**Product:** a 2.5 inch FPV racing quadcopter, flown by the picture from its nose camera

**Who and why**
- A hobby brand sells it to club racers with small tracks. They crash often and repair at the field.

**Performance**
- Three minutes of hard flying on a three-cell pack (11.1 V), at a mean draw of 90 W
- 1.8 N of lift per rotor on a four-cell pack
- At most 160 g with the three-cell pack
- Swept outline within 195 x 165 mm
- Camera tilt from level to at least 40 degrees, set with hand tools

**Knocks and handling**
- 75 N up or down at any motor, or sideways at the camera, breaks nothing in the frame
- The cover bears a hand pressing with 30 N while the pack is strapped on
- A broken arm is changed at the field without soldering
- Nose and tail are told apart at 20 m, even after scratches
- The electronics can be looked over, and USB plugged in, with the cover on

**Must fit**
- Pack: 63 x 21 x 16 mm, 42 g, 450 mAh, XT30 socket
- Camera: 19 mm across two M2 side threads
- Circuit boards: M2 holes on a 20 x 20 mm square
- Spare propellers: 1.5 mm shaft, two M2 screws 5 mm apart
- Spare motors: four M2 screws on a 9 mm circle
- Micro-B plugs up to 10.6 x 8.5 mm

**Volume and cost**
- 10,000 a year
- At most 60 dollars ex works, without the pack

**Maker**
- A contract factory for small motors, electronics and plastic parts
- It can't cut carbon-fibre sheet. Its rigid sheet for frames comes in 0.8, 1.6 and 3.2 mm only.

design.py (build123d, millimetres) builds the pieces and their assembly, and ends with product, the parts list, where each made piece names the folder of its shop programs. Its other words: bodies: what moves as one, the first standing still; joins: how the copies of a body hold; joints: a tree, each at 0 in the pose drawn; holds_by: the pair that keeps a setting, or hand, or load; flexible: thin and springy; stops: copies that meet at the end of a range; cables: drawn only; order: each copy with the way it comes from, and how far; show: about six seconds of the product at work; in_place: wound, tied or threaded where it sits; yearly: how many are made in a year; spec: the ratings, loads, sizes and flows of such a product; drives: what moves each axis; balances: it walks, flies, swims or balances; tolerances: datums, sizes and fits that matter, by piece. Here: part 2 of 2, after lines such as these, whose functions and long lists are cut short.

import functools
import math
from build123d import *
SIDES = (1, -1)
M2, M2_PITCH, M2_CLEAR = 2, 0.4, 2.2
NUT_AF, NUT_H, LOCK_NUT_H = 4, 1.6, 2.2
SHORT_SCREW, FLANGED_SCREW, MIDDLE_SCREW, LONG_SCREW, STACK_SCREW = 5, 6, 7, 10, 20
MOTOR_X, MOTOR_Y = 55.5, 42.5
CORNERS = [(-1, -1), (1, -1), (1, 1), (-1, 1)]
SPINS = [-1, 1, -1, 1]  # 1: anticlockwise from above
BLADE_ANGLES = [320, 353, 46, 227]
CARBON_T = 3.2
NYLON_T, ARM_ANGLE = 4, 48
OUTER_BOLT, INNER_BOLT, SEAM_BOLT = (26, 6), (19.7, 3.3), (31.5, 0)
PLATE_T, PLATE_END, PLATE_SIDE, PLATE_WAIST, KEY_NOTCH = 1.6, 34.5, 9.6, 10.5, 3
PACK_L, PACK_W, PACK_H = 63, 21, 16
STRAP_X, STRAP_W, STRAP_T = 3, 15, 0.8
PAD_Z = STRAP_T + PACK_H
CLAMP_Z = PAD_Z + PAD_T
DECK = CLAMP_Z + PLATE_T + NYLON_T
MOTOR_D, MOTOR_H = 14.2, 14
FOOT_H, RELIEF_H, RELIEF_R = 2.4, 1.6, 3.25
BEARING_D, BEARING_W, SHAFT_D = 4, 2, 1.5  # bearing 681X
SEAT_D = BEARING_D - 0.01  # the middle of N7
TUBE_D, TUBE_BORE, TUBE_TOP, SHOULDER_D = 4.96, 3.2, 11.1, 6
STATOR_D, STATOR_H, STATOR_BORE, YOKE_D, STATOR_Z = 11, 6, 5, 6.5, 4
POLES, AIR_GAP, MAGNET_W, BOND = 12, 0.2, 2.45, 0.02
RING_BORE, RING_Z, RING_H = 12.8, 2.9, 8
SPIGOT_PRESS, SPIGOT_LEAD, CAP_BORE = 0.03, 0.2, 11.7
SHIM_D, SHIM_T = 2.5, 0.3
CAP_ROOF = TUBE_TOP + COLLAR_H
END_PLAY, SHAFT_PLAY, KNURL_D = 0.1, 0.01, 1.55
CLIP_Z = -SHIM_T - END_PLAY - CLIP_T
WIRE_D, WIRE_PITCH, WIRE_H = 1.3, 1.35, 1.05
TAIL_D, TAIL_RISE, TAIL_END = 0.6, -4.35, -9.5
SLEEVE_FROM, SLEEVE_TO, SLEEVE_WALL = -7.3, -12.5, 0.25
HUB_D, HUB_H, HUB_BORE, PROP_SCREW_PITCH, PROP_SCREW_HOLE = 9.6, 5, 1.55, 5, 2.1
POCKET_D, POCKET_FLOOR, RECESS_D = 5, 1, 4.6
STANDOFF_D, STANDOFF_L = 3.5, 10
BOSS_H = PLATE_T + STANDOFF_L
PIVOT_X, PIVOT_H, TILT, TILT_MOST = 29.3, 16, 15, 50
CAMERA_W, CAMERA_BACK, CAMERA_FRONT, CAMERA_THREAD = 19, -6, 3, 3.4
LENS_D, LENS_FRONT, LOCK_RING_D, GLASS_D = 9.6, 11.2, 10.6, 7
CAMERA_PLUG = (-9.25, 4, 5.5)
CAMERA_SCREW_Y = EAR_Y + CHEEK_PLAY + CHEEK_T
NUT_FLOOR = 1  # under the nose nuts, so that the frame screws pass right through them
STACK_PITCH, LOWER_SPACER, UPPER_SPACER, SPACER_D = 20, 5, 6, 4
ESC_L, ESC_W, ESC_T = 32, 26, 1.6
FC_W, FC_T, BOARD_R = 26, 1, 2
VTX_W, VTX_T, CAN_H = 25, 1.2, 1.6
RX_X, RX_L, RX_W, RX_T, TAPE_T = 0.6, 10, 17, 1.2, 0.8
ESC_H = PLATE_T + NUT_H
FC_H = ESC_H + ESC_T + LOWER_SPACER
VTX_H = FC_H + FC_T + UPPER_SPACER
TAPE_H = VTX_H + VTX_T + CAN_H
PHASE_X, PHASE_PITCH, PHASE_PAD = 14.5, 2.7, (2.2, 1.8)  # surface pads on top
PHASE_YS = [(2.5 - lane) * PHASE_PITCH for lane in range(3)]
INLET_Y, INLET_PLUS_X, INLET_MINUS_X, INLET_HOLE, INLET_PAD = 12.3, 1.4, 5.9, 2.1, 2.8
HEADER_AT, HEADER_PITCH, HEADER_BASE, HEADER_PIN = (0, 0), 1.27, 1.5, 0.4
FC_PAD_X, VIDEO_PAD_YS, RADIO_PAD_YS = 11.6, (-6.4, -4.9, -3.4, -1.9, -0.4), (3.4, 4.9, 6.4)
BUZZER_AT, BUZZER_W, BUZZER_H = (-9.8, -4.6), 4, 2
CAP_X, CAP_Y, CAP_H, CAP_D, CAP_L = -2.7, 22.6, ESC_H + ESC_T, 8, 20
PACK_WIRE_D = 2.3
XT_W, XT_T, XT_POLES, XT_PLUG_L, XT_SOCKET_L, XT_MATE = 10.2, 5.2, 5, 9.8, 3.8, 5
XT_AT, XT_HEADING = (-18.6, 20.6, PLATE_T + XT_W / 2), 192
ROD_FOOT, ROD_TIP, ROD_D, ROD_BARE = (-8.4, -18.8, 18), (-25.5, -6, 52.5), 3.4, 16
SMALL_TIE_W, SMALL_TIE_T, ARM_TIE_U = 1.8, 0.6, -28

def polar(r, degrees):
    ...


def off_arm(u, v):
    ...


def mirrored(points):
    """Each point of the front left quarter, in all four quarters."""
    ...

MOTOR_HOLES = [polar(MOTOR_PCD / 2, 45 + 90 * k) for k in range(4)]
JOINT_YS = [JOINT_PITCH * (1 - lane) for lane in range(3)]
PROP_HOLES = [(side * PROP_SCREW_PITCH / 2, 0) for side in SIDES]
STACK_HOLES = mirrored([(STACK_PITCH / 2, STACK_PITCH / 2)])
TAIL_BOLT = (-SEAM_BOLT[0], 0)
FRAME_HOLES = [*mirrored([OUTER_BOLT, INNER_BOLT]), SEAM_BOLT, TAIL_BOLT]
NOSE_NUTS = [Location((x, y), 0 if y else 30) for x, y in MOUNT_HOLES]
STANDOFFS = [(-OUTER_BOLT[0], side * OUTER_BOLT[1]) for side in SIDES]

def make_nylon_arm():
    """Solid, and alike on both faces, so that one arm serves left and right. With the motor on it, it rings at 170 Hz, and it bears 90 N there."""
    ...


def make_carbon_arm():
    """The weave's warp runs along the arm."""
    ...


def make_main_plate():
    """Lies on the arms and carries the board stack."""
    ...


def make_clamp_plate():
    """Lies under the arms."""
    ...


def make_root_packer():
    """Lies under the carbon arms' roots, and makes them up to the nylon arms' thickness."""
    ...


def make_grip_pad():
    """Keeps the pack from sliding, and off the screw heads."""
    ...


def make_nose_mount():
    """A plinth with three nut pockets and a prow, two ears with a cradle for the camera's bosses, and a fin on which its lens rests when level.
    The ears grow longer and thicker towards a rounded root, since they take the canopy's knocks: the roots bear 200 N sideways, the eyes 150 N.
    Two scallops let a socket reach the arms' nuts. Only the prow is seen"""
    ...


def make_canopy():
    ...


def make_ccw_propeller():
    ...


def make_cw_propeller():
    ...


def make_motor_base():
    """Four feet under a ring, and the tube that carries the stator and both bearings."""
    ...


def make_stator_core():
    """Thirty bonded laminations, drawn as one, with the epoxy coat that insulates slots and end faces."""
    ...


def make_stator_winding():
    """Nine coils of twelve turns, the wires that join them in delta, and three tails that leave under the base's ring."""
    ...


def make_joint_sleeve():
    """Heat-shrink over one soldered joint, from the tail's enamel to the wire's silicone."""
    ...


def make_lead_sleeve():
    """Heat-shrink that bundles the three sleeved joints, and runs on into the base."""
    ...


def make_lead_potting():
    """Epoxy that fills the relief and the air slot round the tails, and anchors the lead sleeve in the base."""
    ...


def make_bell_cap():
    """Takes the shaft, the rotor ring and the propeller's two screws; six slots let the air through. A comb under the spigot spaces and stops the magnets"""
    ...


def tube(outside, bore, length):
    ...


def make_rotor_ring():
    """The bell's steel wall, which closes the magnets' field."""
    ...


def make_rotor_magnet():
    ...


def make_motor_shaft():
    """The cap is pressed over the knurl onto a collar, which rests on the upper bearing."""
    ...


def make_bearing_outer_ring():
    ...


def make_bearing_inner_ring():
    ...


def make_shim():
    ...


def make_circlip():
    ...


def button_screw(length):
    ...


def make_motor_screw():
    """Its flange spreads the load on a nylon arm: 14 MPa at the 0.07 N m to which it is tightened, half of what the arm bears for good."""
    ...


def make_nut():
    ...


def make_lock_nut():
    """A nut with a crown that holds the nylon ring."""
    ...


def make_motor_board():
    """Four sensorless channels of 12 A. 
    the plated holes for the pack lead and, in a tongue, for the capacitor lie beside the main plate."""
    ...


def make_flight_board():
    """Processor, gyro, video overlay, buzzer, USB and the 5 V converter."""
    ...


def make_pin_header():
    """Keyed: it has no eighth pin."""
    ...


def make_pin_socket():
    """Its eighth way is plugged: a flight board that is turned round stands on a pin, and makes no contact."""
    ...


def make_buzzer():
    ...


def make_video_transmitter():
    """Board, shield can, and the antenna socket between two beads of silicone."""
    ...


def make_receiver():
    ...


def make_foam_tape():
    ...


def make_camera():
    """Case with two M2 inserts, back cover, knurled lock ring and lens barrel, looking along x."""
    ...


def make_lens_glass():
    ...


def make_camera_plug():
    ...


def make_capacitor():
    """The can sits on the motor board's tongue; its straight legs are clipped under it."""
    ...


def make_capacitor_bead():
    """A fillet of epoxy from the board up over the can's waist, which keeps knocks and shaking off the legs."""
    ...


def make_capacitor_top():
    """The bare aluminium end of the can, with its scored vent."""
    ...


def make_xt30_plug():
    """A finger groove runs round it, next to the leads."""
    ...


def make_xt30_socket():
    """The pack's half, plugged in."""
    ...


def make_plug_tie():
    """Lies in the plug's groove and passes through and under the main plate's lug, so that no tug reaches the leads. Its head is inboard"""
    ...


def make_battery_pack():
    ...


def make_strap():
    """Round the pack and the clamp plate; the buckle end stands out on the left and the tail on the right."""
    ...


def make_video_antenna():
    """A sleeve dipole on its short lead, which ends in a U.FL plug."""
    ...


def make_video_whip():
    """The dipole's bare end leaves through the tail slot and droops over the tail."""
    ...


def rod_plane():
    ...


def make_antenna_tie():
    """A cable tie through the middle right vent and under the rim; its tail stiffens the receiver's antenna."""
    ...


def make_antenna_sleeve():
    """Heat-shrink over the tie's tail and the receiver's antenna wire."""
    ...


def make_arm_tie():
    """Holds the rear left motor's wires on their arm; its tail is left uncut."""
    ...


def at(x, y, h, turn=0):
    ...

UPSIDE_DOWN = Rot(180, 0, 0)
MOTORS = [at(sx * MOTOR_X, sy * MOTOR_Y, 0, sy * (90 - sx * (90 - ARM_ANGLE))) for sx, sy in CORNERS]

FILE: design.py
ROTORS = [at(sx * MOTOR_X, sy * MOTOR_Y, 0, angle) for (sx, sy), angle in zip(CORNERS, BLADE_ANGLES)]
ARMS = [place * Pos(0, 0, -(NYLON_T if sx > 0 else CARBON_T) / 2) * Rot(0 if sx == sy else 180, 0, 0) for place, (sx, sy) in zip(MOTORS, CORNERS)]
BEARING_ZS = (0, TUBE_TOP - BEARING_W)
CAMERA = at(PIVOT_X, 0, PIVOT_H) * Rot(0, -TILT, 0)
XT30 = at(*XT_AT, XT_HEADING)
ROD = at(0, 0, 0) * rod_plane()[0].location * Pos(0, 0, ROD_BARE)

if __name__ == "__main__":
    nylon_arm, carbon_arm, motor_screw, potting = make_nylon_arm(), make_carbon_arm(), make_motor_screw(), make_lead_potting()
    base, core, winding, joint_sleeve, sleeve = make_motor_base(), make_stator_core(), make_stator_winding(), make_joint_sleeve(), make_lead_sleeve()
    cap, ring, magnet, shaft = make_bell_cap(), make_rotor_ring(), make_rotor_magnet(), make_motor_shaft()
    outer_ring, inner_ring, shim, circlip = make_bearing_outer_ring(), make_bearing_inner_ring(), make_shim(), make_circlip()
    cw_propeller, ccw_propeller = make_cw_propeller(), make_ccw_propeller()
    short_screw, middle_screw, long_screw = button_screw(SHORT_SCREW), button_screw(MIDDLE_SCREW), button_screw(LONG_SCREW)
    stack_screw, nut, lock_nut = button_screw(STACK_SCREW), make_nut(), make_lock_nut()
    lower_spacer, upper_spacer, standoff = tube(SPACER_D, M2_CLEAR, LOWER_SPACER), tube(SPACER_D, M2_CLEAR, UPPER_SPACER), tube(STANDOFF_D, M2, STANDOFF_L)
    assembly = Compound(children=[
        at(0, 0, 0) * make_main_plate(),  # Main plate-1
        Pos(0, 0, CLAMP_Z) * make_clamp_plate(),  # Clamp plate-1
        *[place * Pos(0, 0, -CARBON_T / 2) * carbon_arm for place in ARMS[::3]],  # Carbon arm
        *[place * nylon_arm for place in ARMS[1:3]],  # Nylon arm
        Pos(0, 0, CLAMP_Z + PLATE_T) * make_root_packer(),  # Root packer-1
        at(0, 0, PLATE_T) * make_nose_mount(),  # Nose mount-1
        *[Pos(x, y, CLAMP_Z) * UPSIDE_DOWN * long_screw for x, y in FRAME_HOLES],  # Frame screw
        *[at(x, y, PLATE_T) * lock_nut for x, y in (*mirrored([INNER_BOLT]), TAIL_BOLT)],  # Arm nut
        *[at(0, 0, PLATE_T + NUT_FLOOR) * place * nut for place in NOSE_NUTS],  # Nose nut
        *[at(x, y, PLATE_T) * standoff for x, y in STANDOFFS],  # Canopy standoff
        *[place * base for place in MOTORS],  # Motor base
        *[place * Pos(0, 0, z) * outer_ring for place in MOTORS for z in BEARING_ZS],  # Bearing outer ring
        *[place * Pos(0, 0, z) * inner_ring for place in MOTORS for z in BEARING_ZS],  # Bearing inner ring
        *[place * Pos(0, 0, STATOR_Z) * core for place in MOTORS],  # Stator core
        *[place * winding for place in MOTORS],  # Stator winding
        *[place * Pos(0, y, WIRE_H) * joint_sleeve for place in MOTORS for y in JOINT_YS],  # Joint sleeve
        *[place * sleeve for place in MOTORS],  # Lead sleeve
        *[place * potting for place in MOTORS],  # Lead potting
        *[place * Pos(x, y, -NYLON_T) * UPSIDE_DOWN * motor_screw for place in MOTORS[1:3] for x, y in MOTOR_HOLES],  # Motor screw
        *[place * Pos(x, y, -CARBON_T) * UPSIDE_DOWN * short_screw for place in MOTORS[::3] for x, y in MOTOR_HOLES],  # Rear motor screw
        *[place * cap for place in ROTORS],  # Bell cap
        *[place * Pos(0, 0, RING_Z) * ring for place in ROTORS],  # Rotor ring
        *[place * Location((0, 0, STATOR_Z), (0, 0, 360 * k / POLES)) * magnet for place in ROTORS for k in range(POLES)],  # Rotor magnet
        *[place * shaft for place in ROTORS],  # Motor shaft
        *[place * Pos(0, 0, -SHIM_T) * shim for place in ROTORS],  # Shim
        *[place * Pos(0, 0, CLIP_Z) * circlip for place in ROTORS],  # Circlip
        *[place * Pos(0, 0, MOTOR_H) * cw_propeller for place in ROTORS[::2]],  # CW propeller
        *[place * Pos(0, 0, MOTOR_H) * ccw_propeller for place in ROTORS[1::2]],  # CCW propeller
        *[place * Pos(x, y, MOTOR_H + HUB_H) * middle_screw for place in ROTORS for x, y in PROP_HOLES],  # Propeller screw
        *[at(x, y, 0) * UPSIDE_DOWN * stack_screw for x, y in STACK_HOLES],  # Stack screw
        *[at(x, y, PLATE_T) * nut for x, y in STACK_HOLES],  # Spacer nut
        at(0, 0, ESC_H) * make_motor_board(),  # Motor board-1
        at(*HEADER_AT, ESC_H + ESC_T) * make_pin_header(),  # Pin header-1
        at(CAP_X, CAP_Y, CAP_H) * make_capacitor(),  # Capacitor-1
        at(CAP_X, CAP_Y, CAP_H + CAP_L) * make_capacitor_top(),  # Capacitor top-1
        at(CAP_X, CAP_Y, CAP_H) * make_capacitor_bead(),  # Capacitor bead-1
        *[at(x, y, ESC_H + ESC_T) * lower_spacer for x, y in STACK_HOLES],  # Lower spacer
        at(0, 0, FC_H) * make_flight_board(),  # Flight board-1
        at(*HEADER_AT, FC_H) * make_pin_socket(),  # Pin socket-1
        at(*BUZZER_AT, FC_H + FC_T) * make_buzzer(),  # Buzzer-1
        *[at(x, y, FC_H + FC_T) * upper_spacer for x, y in STACK_HOLES],  # Upper spacer
        at(0, 0, VTX_H) * make_video_transmitter(),  # Video transmitter-1
        *[at(x, y, VTX_H + VTX_T) * nut for x, y in STACK_HOLES],  # Stack nut
        at(RX_X, 0, TAPE_H) * make_foam_tape(),  # Foam tape-1
        at(RX_X, 0, TAPE_H + TAPE_T) * make_receiver(),  # Receiver-1
        at(0, 0, 0) * make_video_antenna(),  # Video antenna-1
        at(0, 0, 0) * make_video_whip(),  # Video whip-1
        CAMERA * make_camera(),  # Camera-1
        CAMERA * Location((LENS_FRONT, 0, 0), (0, 90, 0)) * make_lens_glass(),  # Lens glass-1
        CAMERA * Pos(*CAMERA_PLUG) * make_camera_plug(),  # Camera plug-1
        at(0, 0, 0) * make_canopy(),  # Canopy-1
        *[at(x, y, BOSS_H + POCKET_FLOOR) * short_screw for x, y in STANDOFFS],  # Canopy screw
        *[at(PIVOT_X, side * CAMERA_SCREW_Y, PIVOT_H) * Rot(-90 * side, 0, 0) * short_screw for side in SIDES],  # Camera screw
        at(0, 0, 0) * make_antenna_tie(),  # Antenna tie-1
        ROD * make_antenna_sleeve(),  # Antenna sleeve-1
        MOTORS[3] * make_arm_tie(),  # Arm tie-1
        XT30 * make_xt30_plug(),  # XT30 plug-1
        XT30 * make_plug_tie(),  # Plug tie-1
        XT30 * Pos(XT_PLUG_L, 0, 0) * make_xt30_socket(),  # XT30 socket-1
        Pos(0, 0, PAD_Z) * make_grip_pad(),  # Grip pad-1
        Pos(0, 0, STRAP_T) * make_battery_pack(),  # Battery pack-1
        Pos(STRAP_X, 0, 0) * make_strap(),  # Strap-1
    ])


# ---------------------------------------------------------------- wiring

def lead(d, colour, points, first, last, bodies=()):
    """A wire through points (x, y, h), with its directions at both ends; it lies on the frame unless other bodies are named."""
    spots = [Vector(x, y, DECK + h) for x, y, h in points]
    ways = [Vector(first), *((b - a).normalized() + (c - b).normalized() for a, b, c in zip(spots, spots[1:], spots[2:])), Vector(last)]
    names = [*bodies, *["frame"] * len(spots)]
    return {"d": d, "finish": f"{colour} silicone", "through": [[name, list(spot), list(way.normalized())] for name, spot, way in zip(names, spots, ways)]}


def phase_wire(motor, lane):
    """From the sleeve along the arm to the motor board. Lane 0 lies towards the craft's middle and takes the outermost pad."""
    sx, sy = CORNERS[motor]
    v, pad = WIRE_PITCH * (1 - lane), (PHASE_X, PHASE_YS[lane], ESC_H + ESC_T + WIRE_D / 2)
    along = [(u, JOINT_YS[lane], WIRE_H) for u in (TAIL_END, SLEEVE_TO - 1)]
    if sx > 0:
        bow = 5.5 if sy > 0 else 2.5
        along += [(-24, v + 0.2 + 0.3 * bow, 1.2), (-34, v + 2 + 0.85 * bow, 3), (-43.5, v + 8 + 0.1 * bow, 5.2)]
        inside = [(17.2 + 1.1 * lane, PHASE_YS[lane] / 2 + 6.4 - 0.7 * lane, 5.8)]
    else:
        along += [(-21, v - 0.2, WIRE_H), (ARM_TIE_U, v - 1.2, WIRE_H), (-36, v - 4.2, 2.2)]
        inside = [(31.5, 6.2 - 0.5 * lane, 5.6 - 1.1 * lane), (26, 2.5, 8.3 - 1.4 * lane), (19.5, PHASE_YS[lane] / 2 + 0.7, 7.4 - 0.9 * lane)]
    if motor == 0 and lane == 2:
        along[2:] = [(-24, -4.2, 1.2), (-34, -7.8, 2)]
        inside[0] = (34.5, 4.6, 3)
    points = [(*off_arm(u, v), h) for u, v, h in along] + inside + [pad]
    out, last = polar(1, ARM_ANGLE), Vector(pad) - Vector(inside[-1])
    return lead(WIRE_D, "black", [(sx * x, sy * y, h) for x, y, h in points], (-sx * out[0], -sy * out[1], 0), (sx * last.X, sy * last.Y, 0))


def on_plug(x, pole):
    spot = (XT30 * Pos(x, 0, pole * XT_POLES / 2)).position
    return spot.X, spot.Y, spot.Z - DECK


def on_camera(x, y, z):
    spot = (CAMERA * Pos(x, y, z)).position
    return spot.X, spot.Y, spot.Z - DECK


AFT = (*polar(1, XT_HEADING), 0)
AHEAD = tuple(-a for a in AFT)
ON_ESC, ON_FC, ON_VTX, ON_RX = ESC_H + ESC_T + 1.15, FC_H + FC_T + 0.4, VTX_H + VTX_T + 0.4, TAPE_H + TAPE_T + RX_T + 0.4
PACK_END, PACK_MIDDLE = -PACK_L / 2, STRAP_T + PACK_H / 2 - DECK
CAMERA_BACKWARD = (-math.cos(math.radians(TILT)), 0, -math.sin(math.radians(TILT)))

# Rails
#   VBAT 11.1 V: pack, XT30, 18 AWG leads, two shunts and the bridges of the motor board. Parts are rated for four cells too.
#     8 A on average. Full throttle is 4 x 6 A on three cells and 4 x 8 A on four, which takes 24 and 32 A from the pack, for seconds: the pack gives 34 A, and the XT30 bears 15 A steadily and 30 A for a minute.
#     A motor takes 12 A only while its rotor speeds up, for a tenth of a second: 43 A for all four, within the pack's burst.
#     The board sheds its heat into the air that flows under the canopy's rim; it can't run at full throttle in still air.
#     There is no fuse, and the pack has no protection: the XT30 is the only hard switch. The flight board watches volts and current, and buzzes.
#     The radio disarms the motors, and so does the loss of its signal.
#   3.3 V, 0.05 A: regulator on the motor board, for its four processors and the current amplifier.
#   5 V, 0.5 A of the converter's 3 A: on the flight board, fed through the keyed pin header, for transmitter, camera and buzzer.
#   4.5 V, 0.15 A: from the 5 V or from USB, each through its diode, for the receiver and the rail below. USB reaches neither the video parts nor VBAT.
#   3.3 V, 0.1 A: regulator on the flight board, for processor, gyro and overlay.
# Loads and signals
#   Motors 1 to 4: one bridge each, 8 A and 12 A at most, by three 26 AWG wires on surface pads. The bridges also brake; the idle phase gives the rotor's place, so there is no encoder.
#   Throttles 1 to 4 and the current reading: pin header.
#   Buzzer: a 4 kHz square wave from a timer of the flight board's processor, through a transistor and 22 ohm: 2.2 V and 0.13 A at its coil.
#   Transmitter: 5 V, ground, camera video, overlaid video and control, by five 30 AWG wires from the flight board's front pads.
#   Camera: 5 V, ground and video, by three wires from its plug to the transmitter's board, which passes them on.
#   Receiver: 5 V, ground and serial data, by three wires from the flight board's rear pads; a coaxial lead to the rod antenna.
CABLES = [
    *[phase_wire(motor, lane) for motor in range(4) for lane in range(3)],
    # The red lead passes inboard of the capacitor and the black one outboard; neither touches it
    lead(PACK_WIRE_D, "red", [on_plug(0, -1), (-12.4, 20.5, 5.6), (-7, 17.2, 6.5), (-2, 14.6, 6.1), (INLET_PLUS_X, INLET_Y, ON_ESC)], AHEAD, (0.7, -0.7, 0)),
    lead(PACK_WIRE_D, "black", [on_plug(0, 1), (-12.8, 23.6, 7.8), (-6.4, 28.9, 4.4), (0.9, 29, 4.2), (5.4, 23.2, 5.6), (INLET_MINUS_X, 17, ON_ESC + 0.1), (INLET_MINUS_X, INLET_Y, ON_ESC)], AHEAD, (0, -1, 0)),
    # The pack's own lead, 18 AWG
    lead(PACK_WIRE_D, "red", [on_plug(XT_PLUG_L + XT_SOCKET_L, -1), (-37.4, 12.2, 4.8), (-39.4, 5, -2), (-38, 2.2, -11), (PACK_END, 1.5, PACK_MIDDLE)], AFT, (1, 0, 0)),
    lead(PACK_WIRE_D, "black", [on_plug(XT_PLUG_L + XT_SOCKET_L, 1), (-37.2, 12, 8.8), (-39.6, 2, 0.5), (-38, -1, -11), (PACK_END, -1.5, PACK_MIDDLE)], AFT, (1, 0, 0)),
    *[lead(0.8, colour, [(FC_PAD_X, y, ON_FC), (13, y, ON_FC), (16.4, y, 15), (12.8, y, ON_VTX + 0.7), (10.5, y, ON_VTX)], (1, 0, 0), (-1, 0, -0.2))
      for colour, y in zip(("red", "black", "yellow", "white", "green"), VIDEO_PAD_YS)],
    # The camera's wires make a loop under the crown, which pays out as it tilts up
    *[lead(0.8, colour, [on_camera(CAMERA_PLUG[0] - 1.75, y, CAMERA_PLUG[2] + 0.6), (13, y + 0.4, 20.2), (10.6, y - 1.8, 26.2), (8.4, y - 4.4, 26.4), (6.8, y - 7.4, 22.2), (6.8, y - 8.6, ON_VTX)],
           CAMERA_BACKWARD, (0, -0.2, -1), ["camera"]) for colour, y in (("red", 2.5), ("black", 4), ("yellow", 5.5))],
    *[lead(0.8, colour, [(-FC_PAD_X, y, ON_FC), (-13, y, ON_FC), (-16.6, y, 15), (-13, y, 20.2), (-8, y, 22), (RX_X - 4, y, ON_RX)], (-1, 0, 0), (1, 0, -0.1))
      for colour, y in zip(("red", "black", "yellow"), RADIO_PAD_YS)],
    lead(1.1, "light grey", [(-1.5, -7.8, ON_RX + 0.15), (-4.6, -12.2, 21.8), (-8.4, -15.5, 21.4), (-14.2, -16.3, 22.4), (-16.6, -15.6, 27.4), (-16.4, -14.2, 31.8)],
         (-0.6, -0.8, 0), (-0.2, 0.35, 0.9)),
]


# ---------------------------------------------------------------- product

def copies(name, count, group=0):
    return [f"{name}-{group * count + k + 1}" for k in range(count)]


def thread(male, start, end):
    return {"male": male, "d": M2, "pitch": M2_PITCH, "from": list(start), "to": list(end)}


def screw(length, finish="blackened steel", head="button head"):
    """Everything shakes, and liquid thread lock cracks PC: all screws have a nylon patch."""
    return {"bought": f"{head} socket screw M2x{length}, nylon patch", "material": "stainless steel 304", "finish": finish, "threads": [thread(True, (0, 0, 0), (0, 0, -length))]}


def bell(n):
    return [f"Bell cap-{n + 1}", f"Motor shaft-{n + 1}", f"Rotor ring-{n + 1}", *copies("Rotor magnet", POLES, n)]


def propeller_of(n):
    return f"{'CCW' if SPINS[n] > 0 else 'CW'} propeller-{n // 2 + 1}"


def motor_joins(n):
    k = n + 1
    return [[f"Motor shaft-{k}", f"Bell cap-{k}", "press"], [f"Rotor ring-{k}", f"Bell cap-{k}", "press"], [f"Circlip-{k}", f"Motor shaft-{k}", "snap"],
            *[[magnet, f"Rotor ring-{k}", "glue"] for magnet in copies("Rotor magnet", POLES, n)],
            *[[ring, f"Motor base-{k}", "press"] for ring in copies("Bearing outer ring", 2, n)],
            [f"Stator core-{k}", f"Motor base-{k}", "glue"], [f"Stator winding-{k}", f"Stator core-{k}", "tie"],
            *[[sleeve, other, "crimp"] for sleeve in copies("Joint sleeve", 3, n) for other in (f"Stator winding-{k}", f"Lead sleeve-{k}")],
            *[[f"Lead potting-{k}", f"{other}-{k}", "glue"] for other in ("Motor base", "Lead sleeve", "Stator winding")]]


def put(names, way, travel):
    return {"put": [names] if isinstance(names, str) else names, "from": list(way), "travel": travel}


UP, DOWN = (0, 0, 1), (0, 0, -1)


def motor_steps(n):
    """Each bell is balanced with a dab of epoxy under its magnets, and the shim is chosen for the end play"""
    k = n + 1
    outer, inner = copies("Bearing outer ring", 2, n), copies("Bearing inner ring", 2, n)
    cap, shaft, ring, *magnets = bell(n)
    return [
        {"group": f"bell {k}", "steps": [{"put": [cap]}, put(shaft, DOWN, 10), put(ring, DOWN, 3), put(magnets, DOWN, 9)]},
        {"group": f"motor {k}", "steps": [
            {"put": [f"Motor base-{k}"]}, put(f"Stator core-{k}", UP, 9), {"put": [f"Stator winding-{k}"], "in_place": "wound"},
            *[{"put": [sleeve], "in_place": "threaded"} for sleeve in (*copies("Joint sleeve", 3, n), f"Lead sleeve-{k}")],
            {"put": [f"Lead potting-{k}"], "in_place": "poured"},
            put([outer[0], inner[0]], DOWN, 4), put([outer[1], inner[1]], UP, 4),
            put(f"@bell {k}", UP, 15), put(f"Shim-{k}", DOWN, 3), put(f"Circlip-{k}", (*polar(-1, BLADE_ANGLES[n]), 0), 10)]}]


ARM_COPIES = [*copies("Carbon arm", 2), *copies("Nylon arm", 2)]
BEARING = "ball bearing 681XZZ 1.5x4x2"
CAMERA_UNIT = "micro FPV camera, CCD 600 TVL, 5 V 0.4 W"
DIPOLE = "5.8 GHz sleeve dipole antenna with U.FL plug"
CAPACITOR = "electrolytic capacitor 470 uF 25 V low ESR, 8 x 20"
EPOXY = {"bought": "two-part epoxy adhesive, to 150 C", "material": "epoxy", "finish": "black plastic"}
CARBON = {"material": "FR4", "finish": "#23211f plastic"}

product = {
    "name": "R 2.5 inch FPV racing quadcopter",
    "yearly": 10000,
    "pieces": {
        "Main plate": {"folder": "main_plate", **CARBON},
        "Clamp plate": {"folder": "clamp_plate", **CARBON},
        "Carbon arm": {"folder": "carbon_arm", **CARBON},
        "Root packer": {"folder": "root_packer", **CARBON},
        # The motors reach 100 C. Single arms are printed in nylon, but the shop has glass-filled nylon only for moulding, which is also cheaper at this number
        "Nylon arm": {"folder": "nylon_arm", "material": "PA6-GF30", "finish": "#f3ead8 plastic"},
        "Nose mount": {"folder": "nose_mount", "material": "PA6-GF30", "finish": "#d9d4c8 plastic"},
        "Canopy": {"folder": "canopy", "material": "PC", "finish": "#33302c plastic"},  # smoked: frosted flanks, and a polished window that one sees through
        # Such propellers are of polycarbonate or nylon; the shop fills blades this thin only in nylon
        "CW propeller": {"folder": "cw_propeller", "material": "PA6", "finish": "white plastic"},
        "CCW propeller": {"folder": "ccw_propeller", "material": "PA6", "finish": "white plastic"},
        "Motor base": {"folder": "motor_base", "material": "aluminium 6061-T6", "finish": "#a81e2c anodised",
                       "threads": [thread(False, (x, y, 0), (x, y, FOOT_H)) for x, y in MOTOR_HOLES]},
        "Bell cap": {"folder": "bell_cap", "material": "aluminium 6061-T6", "finish": "black anodised",
                     "threads": [thread(False, (x, y, MOTOR_H), (x, y, CAP_ROOF)) for x, y in PROP_HOLES]},
        "Rotor ring": {"folder": "rotor_ring", "material": "mild steel S235", "finish": "blackened steel"},
        "Motor shaft": {"folder": "motor_shaft", "material": "stainless steel 420", "finish": "stainless steel"},
        "Motor board": {"folder": "motor_board", "material": "FR4", "finish": "black plastic"},

        "Flight board": {"folder": "flight_board", "material": "FR4", "finish": "black plastic"},
        "Grip pad": {"folder": "grip_pad", "material": "rubber CR", "finish": "black rubber"},
        # The iron runs at 3,800 Hz: a stock core of 0.2 sheet loses 1.2 W at full speed
        "Stator core": {"bought": "stator core 11 x 6, 9 slots, bonded 0.2 mm laminations, epoxy-coated", "material": "electrical steel", "finish": "#3f7a52 paint", "grams": 2},
        "Stator winding": {"bought": "enamelled copper wire 0.224, wound as the stator of a brushless motor 1106 4500 KV", "material": "copper", "finish": "copper", "grams": 1},
        "Rotor magnet": {"bought": "arc magnet N52SH", "material": "neodymium", "finish": "nickel", "grams": 0.08},
        "Bearing outer ring": {"bought": BEARING, "material": "bearing steel 100Cr6", "finish": "steel", "grams": 0.09},
        "Bearing inner ring": {"bought": BEARING, "material": "bearing steel 100Cr6", "finish": "steel", "grams": 0.03},
        "Shim": {"bought": "shim washer 1.5x2.5x0.3", "material": "brass C260", "finish": "brass"},
        "Circlip": {"bought": "circlip DIN 6799 1.2", "material": "spring steel", "finish": "blackened steel", "flexible": True},
        "Joint sleeve": {"bought": "heat-shrink sleeve 1.5 mm", "material": "rubber", "finish": "black rubber"},
        "Lead sleeve": {"bought": "heat-shrink sleeve 4 mm", "material": "rubber", "finish": "black rubber"},
        "Lead potting": {**EPOXY, "grams": 0.02},
        "Frame screw": screw(LONG_SCREW),
        # Neither enters the motor's base by more than 2 mm; the flange tells the longer ones, for the front arms
        "Motor screw": screw(FLANGED_SCREW, head="flanged button head"),
        "Rear motor screw": screw(SHORT_SCREW),
        "Propeller screw": screw(MIDDLE_SCREW, "stainless steel"),
        "Canopy screw": screw(SHORT_SCREW),
        "Camera screw": screw(SHORT_SCREW, "stainless steel"),
        "Nose nut": {"bought": "ISO4032 M2"},
        "Arm nut": {"bought": "ISO10511 M2"},
        # Steel screws run through the whole stack, so that no nylon thread bears a knock; on every layer the copper ends 1 mm from their holes
        "Stack screw": screw(STACK_SCREW),
        "Spacer nut": {"bought": "nylon nut M2", "material": "PA6", "finish": "black plastic", "threads": [thread(False, (0, 0, 0), (0, 0, NUT_H))]},
        "Lower spacer": {"bought": "nylon spacer 2.2x4x5", "material": "PA6", "finish": "black plastic"},
        "Upper spacer": {"bought": "nylon spacer 2.2x4x6", "material": "PA6", "finish": "black plastic"},
        "Stack nut": {"bought": "ISO4032 M2"},
        "Canopy standoff": {"bought": "round aluminium standoff M2x10", "material": "aluminium 6061-T6", "finish": "black anodised",
                            "threads": [thread(False, (0, 0, 0), (0, 0, STANDOFF_L))]},
        "Pin header": {"bought": "pin header 2x4, 1.27 mm, SMD, keyed: pin 8 left out", "material": "PA6", "finish": "black plastic", "grams": 0.1},
        "Pin socket": {"bought": "pin socket 2x4, 1.27 mm, SMD, keyed: way 8 plugged", "material": "PA6", "finish": "black plastic", "grams": 0.1},
        "Buzzer": {"bought": "magnetic buzzer 4 x 4 x 2, SMD, bare coil of 17 ohm, 2 to 4 V at 4 kHz", "material": "PA6", "finish": "black plastic", "grams": 0.1},
        "Capacitor": {"bought": CAPACITOR, "material": "aluminium 6061-T6", "finish": "black plastic", "grams": 1.5},
        "Capacitor top": {"bought": CAPACITOR, "material": "aluminium 6061-T6", "finish": "aluminium"},
        "Capacitor bead": {**EPOXY, "grams": 0.06},
        "Video transmitter": {"bought": "5.8 GHz video transmitter 25/200 mW, 5 V 1.2 W, 20 x 20 stack", "material": "FR4", "finish": "#1f4a2c plastic", "grams": 2.8},
        "Receiver": {"bought": "2.4 GHz serial radio receiver, 5 V 0.15 W", "material": "FR4", "finish": "#2c7040 plastic", "grams": 1},
        "Foam tape": {"bought": "double-sided foam tape", "material": "foam", "finish": "black rubber"},
        "Video antenna": {"bought": DIPOLE, "material": "PVC", "finish": "black plastic", "grams": 0.8},
        "Video whip": {"bought": DIPOLE, "material": "PTFE", "finish": "light grey plastic", "grams": 0.1},
        "Camera": {"bought": CAMERA_UNIT, "material": "ABS", "finish": "black plastic", "grams": 5.2,
                   "threads": [thread(False, (0, side * CAMERA_W / 2, 0), (0, side * (CAMERA_W / 2 - CAMERA_THREAD), 0)) for side in SIDES]},
        "Lens glass": {"bought": CAMERA_UNIT, "material": "glass", "finish": "clear", "grams": 0.1},
        "Camera plug": {"bought": CAMERA_UNIT, "material": "PA6", "finish": "#e6d6bc plastic", "grams": 0.1},
        "Antenna tie": {"bought": "cable tie 2.5 mm", "material": "PA6", "finish": "black plastic"},
        "Antenna sleeve": {"bought": "heat-shrink sleeve 3 mm", "material": "rubber", "finish": "black rubber"},
        "Arm tie": {"bought": "cable tie 1.8 mm", "material": "PA6", "finish": "#d9d4c8 plastic"},
        "Plug tie": {"bought": "cable tie 1.8 mm", "material": "PA6", "finish": "#f2c200 plastic"},
        "XT30 plug": {"bought": "XT30 plug, male, 30 A", "material": "PA6", "finish": "#f2c200 plastic", "grams": 0.9},
        "XT30 socket": {"bought": "XT30 socket, female, 30 A", "material": "PA6", "finish": "#f2c200 plastic", "grams": 0.7},
        "Battery pack": {"bought": "LiPo battery pack 3S 11.1 V 0.45 Ah 75C", "material": "lithium polymer", "finish": "black plastic", "grams": 42},
        "Strap": {"bought": "hook-and-loop strap 15 x 150 with buckle", "material": "fabric", "finish": "black fabric", "grams": 1.5},
    },
    "bodies": {
        "frame": ["Main plate-1"],
        "camera": ["Camera-1", "Lens glass-1", "Camera plug-1", *copies("Camera screw", 2)],
        **{f"rotor {n + 1}": [*bell(n), *copies("Bearing inner ring", 2, n), f"Shim-{n + 1}", f"Circlip-{n + 1}", propeller_of(n), *copies("Propeller screw", 2, n)]
           for n in range(4)},
    },
    # The XT30 halves and the antenna's U.FL are plugged, the latter under silicone; the strap closes by hook and loop; pad and tape are self-adhesive
    "joins": [
        *[join for n in range(4) for join in motor_joins(n)],
        ["Pin header-1", "Motor board-1", "solder"], ["Pin socket-1", "Flight board-1", "solder"], ["Capacitor-1", "Motor board-1", "solder"], ["Buzzer-1", "Flight board-1", "solder"],
        ["Foam tape-1", "Video transmitter-1", "glue"], ["Receiver-1", "Foam tape-1", "glue"], ["Video antenna-1", "Video transmitter-1", "glue"],
        ["Antenna tie-1", "Canopy-1", "tie"], ["Antenna sleeve-1", "Antenna tie-1", "crimp"], ["Arm tie-1", "Carbon arm-2", "tie"],
        ["Capacitor bead-1", "Capacitor-1", "glue"], ["Capacitor bead-1", "Motor board-1", "glue"], ["Plug tie-1", "XT30 plug-1", "tie"], ["Plug tie-1", "Main plate-1", "tie"],
        ["XT30 socket-1", "XT30 plug-1", "press"], ["Grip pad-1", "Clamp plate-1", "glue"],
        ["Strap-1", "Clamp plate-1", "tie"], ["Strap-1", "Battery pack-1", "tie"],
    ],
    "joints": [
        *[{"name": f"rotor {n + 1}", "type": "hinge", "on": "frame", "moves": f"rotor {n + 1}", "at": list(MOTORS[n].position), "axis": [0, 0, SPINS[n]]} for n in range(4)],
        {"name": "camera tilt", "type": "hinge", "on": "frame", "moves": "camera", "at": list(CAMERA.position), "axis": [0, -1, 0],
         "range": [-TILT, TILT_MOST - TILT], "holds_by": ["Nose mount-1", "Camera-1"]},
    ],
    "stops": [{"joint": "camera tilt", "at": -TILT, "between": ["Camera-1", "Nose mount-1"]}, {"joint": "camera tilt", "at": TILT_MOST - TILT, "between": ["Camera-1", "Canopy-1"]}],
    # 4500 rpm/V gives 2.1 mN m an ampere: 8 A in the propeller's wash, 12 A at most, 38,000 rpm under load
    # The bridges brake electrically; there is no holding brake
    "drives": [{"joint": f"rotor {n + 1}", "by": [f"Stator winding-{n + 1}", f"Rotor ring-{n + 1}"], "rated": 0.017, "peak": 0.025, "speed": 38000 * 6, "brake": False} for n in range(4)],
    "balances": True,
    "cables": CABLES,
    "order": [
        *[step for n in range(4) for step in motor_steps(n)],
        {"put": ["Main plate-1"]}, put(copies("Stack screw", 4), DOWN, 22), put(copies("Spacer nut", 4), UP, 20),
        *[put(arm, DOWN, 5) for arm in ARM_COPIES], put("Root packer-1", DOWN, 5), put("Clamp plate-1", DOWN, 5), put(copies("Frame screw", len(FRAME_HOLES)), DOWN, 11),
        put(copies("Arm nut", 5), UP, 5), put("Nose mount-1", UP, 5), put(copies("Nose nut", 3), UP, 20), put(copies("Canopy standoff", 2), UP, 5),
        *[put(f"@motor {n + 1}", UP, 5) for n in range(4)], put([*copies("Motor screw", 8), *copies("Rear motor screw", 8)], DOWN, 8),
        {"group": "motor board", "steps": [{"put": ["Motor board-1"]}, put("Pin header-1", UP, 5), put(["Capacitor-1", "Capacitor top-1"], UP, 5),
                                           {"put": ["Capacitor bead-1"], "in_place": "poured"}]},
        put("@motor board", UP, 20), put(copies("Lower spacer", 4), UP, 18), put("XT30 plug-1", UP, 25), {"put": ["Plug tie-1", "Arm tie-1"], "in_place": "tied"},
        {"group": "flight board", "steps": [{"put": ["Flight board-1"]}, put("Pin socket-1", DOWN, 5), put("Buzzer-1", UP, 5)]},
        put("@flight board", UP, 20), put(copies("Upper spacer", 4), UP, 12), put("Video transmitter-1", UP, 12), put(copies("Stack nut", 4), UP, 7),
        put("Foam tape-1", UP, 5), put("Receiver-1", UP, 5), put("Video antenna-1", UP, 8),
        put(["Camera-1", "Lens glass-1", "Camera plug-1"], UP, 20),
        put("Canopy-1", UP, 25), {"put": ["Video whip-1"], "in_place": "threaded"},
        put(copies("Canopy screw", 2), UP, 12), put("Camera screw-1", (0, 1, 0), 7), put("Camera screw-2", (0, -1, 0), 7),
        {"put": ["Antenna tie-1"], "in_place": "tied"}, put("Antenna sleeve-1", rod_plane()[0].z_dir, 25),
        put([propeller_of(n) for n in range(4)], UP, 7), put(copies("Propeller screw", 8), UP, 9),
        put("Grip pad-1", DOWN, 5), put("Battery pack-1", DOWN, 5), {"put": ["Strap-1"], "in_place": "threaded"}, put("XT30 socket-1", AFT, 6),
    ],
    "show": [
        {"move": {"camera tilt": TILT_MOST - TILT}, "seconds": 1},
        {"move": {f"rotor {n + 1}": 720 for n in range(4)}, "seconds": 1.5},
        {"move": {f"rotor {n + 1}": 3600 for n in range(4)}, "seconds": 3, "steady": True},
        {"move": {"camera tilt": 0}, "seconds": 0.5},
    ],
    # The ring's seat is held to 0.014 on each piece, so that 0.016 to 0.044 of interference is left. The shaft's journal has 0.002 to 0.016 in the bearings, and its ground pilot 0.04 more
    # The knurl alone holds the bell on the shaft: its crests are rolled up above the blank and gauged, and so is the cap's hole
    "tolerances": {
        "Bell cap": {"features": [{"at": [(RING_BORE + SPIGOT_PRESS) / 2, 0, RING_Z + RING_H - 0.2], "size": [-0.007, 0.007]},
                                  {"at": [SHAFT_D / 2, 0, (CAP_ROOF + MOTOR_H) / 2], "size": [0, 0.03]}]},
        "Rotor ring": {"features": [{"at": [RING_BORE / 2, 0, RING_H - 0.2], "size": [-0.007, 0.007]}]},
        "Motor shaft": {"features": [{"at": [(SHAFT_D - SHAFT_PLAY) / 2, 0, TUBE_TOP / 2], "size": "h6"},
                                     {"at": [KNURL_D / 2, 0, (CAP_ROOF + MOTOR_H) / 2], "size": [0, 0.05]}]},
        "Motor base": {"features": [{"at": [SEAT_D / 2, 0, z + BEARING_W / 2], "size": [-0.006, 0.006]} for z in BEARING_ZS]},
    },
    "spec": {"grams": 128, "volts": 11.1, "watts": 90, "run_hours": 0.05, "mates": [["Main plate-1", "holes 20"]],
             # each motor's 179 g of thrust on four cells, and a hand that presses the canopy while it draws the strap tight
             "loads": [*[{"on": base, "newtons": 1.8, "way": list(UP)} for base in copies("Motor base", 4)], {"on": "Canopy-1", "newtons": 30, "way": list(DOWN)}]},
}
